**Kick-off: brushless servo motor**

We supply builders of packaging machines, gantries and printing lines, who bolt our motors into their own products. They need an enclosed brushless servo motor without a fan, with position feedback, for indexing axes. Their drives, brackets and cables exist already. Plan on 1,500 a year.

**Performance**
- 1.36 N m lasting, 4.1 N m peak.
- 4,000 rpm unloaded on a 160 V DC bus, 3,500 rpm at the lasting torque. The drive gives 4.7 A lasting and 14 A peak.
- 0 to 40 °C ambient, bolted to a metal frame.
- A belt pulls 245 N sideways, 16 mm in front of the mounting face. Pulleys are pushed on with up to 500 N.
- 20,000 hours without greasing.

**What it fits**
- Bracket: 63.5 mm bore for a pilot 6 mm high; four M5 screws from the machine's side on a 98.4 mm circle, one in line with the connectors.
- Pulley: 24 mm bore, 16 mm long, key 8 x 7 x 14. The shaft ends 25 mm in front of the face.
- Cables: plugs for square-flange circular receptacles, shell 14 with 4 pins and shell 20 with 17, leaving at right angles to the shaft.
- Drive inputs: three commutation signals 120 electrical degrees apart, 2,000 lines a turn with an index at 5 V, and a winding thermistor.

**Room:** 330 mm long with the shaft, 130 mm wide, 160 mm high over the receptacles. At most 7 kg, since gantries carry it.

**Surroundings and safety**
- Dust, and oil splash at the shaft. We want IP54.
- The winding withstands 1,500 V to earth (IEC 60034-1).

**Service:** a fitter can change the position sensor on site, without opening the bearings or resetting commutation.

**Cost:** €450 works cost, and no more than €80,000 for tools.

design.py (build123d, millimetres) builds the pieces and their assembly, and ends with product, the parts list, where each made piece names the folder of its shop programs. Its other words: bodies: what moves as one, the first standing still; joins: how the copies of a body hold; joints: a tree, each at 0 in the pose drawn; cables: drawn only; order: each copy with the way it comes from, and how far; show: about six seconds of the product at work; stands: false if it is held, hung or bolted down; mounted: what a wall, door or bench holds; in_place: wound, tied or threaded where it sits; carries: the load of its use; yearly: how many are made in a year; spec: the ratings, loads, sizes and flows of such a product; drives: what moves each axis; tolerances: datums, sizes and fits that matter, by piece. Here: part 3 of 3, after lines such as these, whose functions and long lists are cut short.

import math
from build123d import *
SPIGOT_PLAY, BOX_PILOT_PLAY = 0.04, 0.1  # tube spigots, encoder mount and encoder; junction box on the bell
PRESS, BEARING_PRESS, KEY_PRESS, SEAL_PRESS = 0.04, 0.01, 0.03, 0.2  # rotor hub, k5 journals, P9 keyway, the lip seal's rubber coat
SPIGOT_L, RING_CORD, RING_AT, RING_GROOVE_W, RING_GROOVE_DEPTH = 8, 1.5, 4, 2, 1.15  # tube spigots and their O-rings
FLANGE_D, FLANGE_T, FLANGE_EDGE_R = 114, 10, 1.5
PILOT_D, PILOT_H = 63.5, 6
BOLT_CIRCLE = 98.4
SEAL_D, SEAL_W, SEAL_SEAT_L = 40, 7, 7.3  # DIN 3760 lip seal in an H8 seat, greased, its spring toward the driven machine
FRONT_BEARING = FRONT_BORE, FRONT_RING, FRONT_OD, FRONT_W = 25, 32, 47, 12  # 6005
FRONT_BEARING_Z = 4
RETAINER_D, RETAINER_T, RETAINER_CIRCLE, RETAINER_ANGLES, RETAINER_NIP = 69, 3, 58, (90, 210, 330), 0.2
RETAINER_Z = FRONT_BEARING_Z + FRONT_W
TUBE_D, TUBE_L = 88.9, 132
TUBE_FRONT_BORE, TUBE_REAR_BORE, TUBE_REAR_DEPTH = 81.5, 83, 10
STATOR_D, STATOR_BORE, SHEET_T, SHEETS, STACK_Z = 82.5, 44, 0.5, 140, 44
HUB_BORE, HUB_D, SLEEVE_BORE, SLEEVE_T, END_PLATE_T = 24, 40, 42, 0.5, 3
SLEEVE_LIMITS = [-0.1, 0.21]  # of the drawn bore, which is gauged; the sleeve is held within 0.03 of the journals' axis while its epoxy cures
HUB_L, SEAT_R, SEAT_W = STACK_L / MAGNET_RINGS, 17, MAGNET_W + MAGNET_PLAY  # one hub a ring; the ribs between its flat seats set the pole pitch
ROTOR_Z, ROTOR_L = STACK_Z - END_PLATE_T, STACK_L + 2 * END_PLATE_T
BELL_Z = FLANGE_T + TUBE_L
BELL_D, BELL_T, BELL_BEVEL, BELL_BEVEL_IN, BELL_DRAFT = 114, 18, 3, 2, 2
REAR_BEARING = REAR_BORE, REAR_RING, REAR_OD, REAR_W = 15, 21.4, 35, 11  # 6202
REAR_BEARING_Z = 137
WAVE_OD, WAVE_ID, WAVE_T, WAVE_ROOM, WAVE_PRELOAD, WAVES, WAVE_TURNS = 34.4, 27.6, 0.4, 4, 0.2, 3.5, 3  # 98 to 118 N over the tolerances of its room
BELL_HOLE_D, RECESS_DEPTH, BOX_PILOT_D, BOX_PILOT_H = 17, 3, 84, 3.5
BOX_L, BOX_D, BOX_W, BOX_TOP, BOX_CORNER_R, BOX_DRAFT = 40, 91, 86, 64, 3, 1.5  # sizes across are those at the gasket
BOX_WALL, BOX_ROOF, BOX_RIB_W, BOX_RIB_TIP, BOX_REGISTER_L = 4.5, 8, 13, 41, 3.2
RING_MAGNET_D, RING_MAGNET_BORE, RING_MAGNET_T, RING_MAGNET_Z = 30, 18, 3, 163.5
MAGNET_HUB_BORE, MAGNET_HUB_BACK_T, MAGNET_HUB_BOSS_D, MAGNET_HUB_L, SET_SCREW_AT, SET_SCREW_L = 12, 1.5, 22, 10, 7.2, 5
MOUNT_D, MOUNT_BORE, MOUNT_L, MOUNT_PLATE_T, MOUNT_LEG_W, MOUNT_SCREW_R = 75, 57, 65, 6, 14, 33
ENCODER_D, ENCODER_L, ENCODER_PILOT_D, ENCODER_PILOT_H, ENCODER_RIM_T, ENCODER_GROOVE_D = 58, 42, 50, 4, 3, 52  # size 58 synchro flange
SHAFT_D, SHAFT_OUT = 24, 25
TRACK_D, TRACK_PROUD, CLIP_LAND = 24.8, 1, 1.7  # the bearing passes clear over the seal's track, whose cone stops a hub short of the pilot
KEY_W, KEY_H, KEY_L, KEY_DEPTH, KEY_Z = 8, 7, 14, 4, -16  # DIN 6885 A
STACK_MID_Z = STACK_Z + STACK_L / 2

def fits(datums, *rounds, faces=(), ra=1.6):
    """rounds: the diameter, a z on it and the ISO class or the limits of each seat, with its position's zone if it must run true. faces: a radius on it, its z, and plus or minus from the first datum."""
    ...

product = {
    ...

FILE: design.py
    "tolerances": {
        "Front flange": fits([(0, BOLT_CIRCLE / 2 - 8, 0), (PILOT_D / 2, 0, -PILOT_H / 2)], (PILOT_D, -PILOT_H / 2, "h7"), (TUBE_FRONT_BORE - SPIGOT_PLAY, FLANGE_T + 2, "h7"),
                             (FRONT_OD, FRONT_BEARING_Z + FRONT_W / 2, "H7"), (SEAL_D, -PILOT_H / 2, "H8"),
                             faces=[(TUBE_D / 2, FLANGE_T, 0.05), (FRONT_OD / 2 - 1, FRONT_BEARING_Z, 0.03), (RETAINER_CIRCLE / 2, RETAINER_Z - RETAINER_NIP, 0.03)]),
        "Body tube": fits([(TUBE_D / 2 - 1, 0, TUBE_L), (TUBE_REAR_BORE / 2, 0, TUBE_L - RING_AT)], (TUBE_REAR_BORE, TUBE_L - RING_AT, "H7"), (STATOR_D, TUBE_L / 2, "H7"),
                          (TUBE_FRONT_BORE, RING_AT, "H7"), faces=[(TUBE_D / 2 - 1, 0, 0.05)]),
        "End bell": fits([(TUBE_D / 2, 0, 0), ((TUBE_REAR_BORE - SPIGOT_PLAY) / 2, 0, -2)], (TUBE_REAR_BORE - SPIGOT_PLAY, -2, "h7"), (REAR_OD, 3, "H7", 0.02),
                         (MOUNT_D, BELL_T, "H7", 0.04), (BOX_PILOT_D - BOX_PILOT_PLAY, BELL_T + 1.5, "h8"),
                         faces=[(REAR_OD / 2 - 2, REAR_BEARING_Z + REAR_W + WAVE_ROOM - BELL_Z, 0.05), (MOUNT_SCREW_R, BELL_T - RECESS_DEPTH, 0.05)]),
        "Junction box": fits([(BOX_D / 2 - 1.5, 0, 0), (0, -BOX_PILOT_D / 2, BOX_REGISTER_L / 2)], (-BOX_PILOT_D, BOX_REGISTER_L / 2, "H9")),
        "Shaft": fits([(FRONT_BORE / 2 + 1, 0, RETAINER_Z), ((FRONT_BORE + BEARING_PRESS) / 2, 0, FRONT_BEARING_Z + FRONT_W / 2)], (SHAFT_D, KEY_Z, "h6"), (TRACK_D, -PILOT_H / 2, "h8"),
                      (FRONT_BORE + BEARING_PRESS, FRONT_BEARING_Z + FRONT_W / 2, "h5"), (HUB_BORE + PRESS, STACK_MID_Z, "h5"), (REAR_BORE + BEARING_PRESS, REAR_BEARING_Z + REAR_W / 2, "h5"),
                      faces=[(REAR_BORE / 2 + 1, REAR_BEARING_Z, 0.1), (MAGNET_HUB_BORE / 2 + 0.4, RING_MAGNET_Z, 0.1)], ra=0.4),
        "Rotor hub": fits([(SEAT_R - 1, 0, 0), (-HUB_BORE / 2, 0, HUB_L / 2)], (-HUB_BORE, HUB_L / 2, "H6")),
        "Rotor end plate": fits([(SEAT_R, 0, 0), (HUB_BORE / 2, 0, END_PLATE_T / 2)], (HUB_BORE, END_PLATE_T / 2, "H6")),
        "Rotor sleeve": fits([(SLEEVE_BORE / 2, 0, ROTOR_L / 2)], (SLEEVE_BORE, ROTOR_L / 2, SLEEVE_LIMITS)),
        "Encoder mount": fits([(0, MOUNT_BORE / 2 + 1, 0), (0, (MOUNT_D - SPIGOT_PLAY) / 2, RECESS_DEPTH)], (ENCODER_PILOT_D, MOUNT_L - 3, "H7", 0.03), (MOUNT_D - SPIGOT_PLAY, MOUNT_L - 3, "h7"),
                              faces=[(MOUNT_SCREW_R, MOUNT_L, 0.1)]),
    },
    # On 160 V it runs about 4000 rpm unloaded and 3500 at its lasting torque, where it takes 570 W and gives 500; the heat leaves through tube and flange
    "spec": {"size": [295, 115, 145], "grams": 5900, "volts": 160, "watts": 570, "rpm": 4000, "ambient": 40, "celsius": [0, 40], "mates": [["Front flange-1", f"PCD {BOLT_CIRCLE}"]],
             "loads": [{"joint": "shaft", "newton_metres": 4.1}]},
}
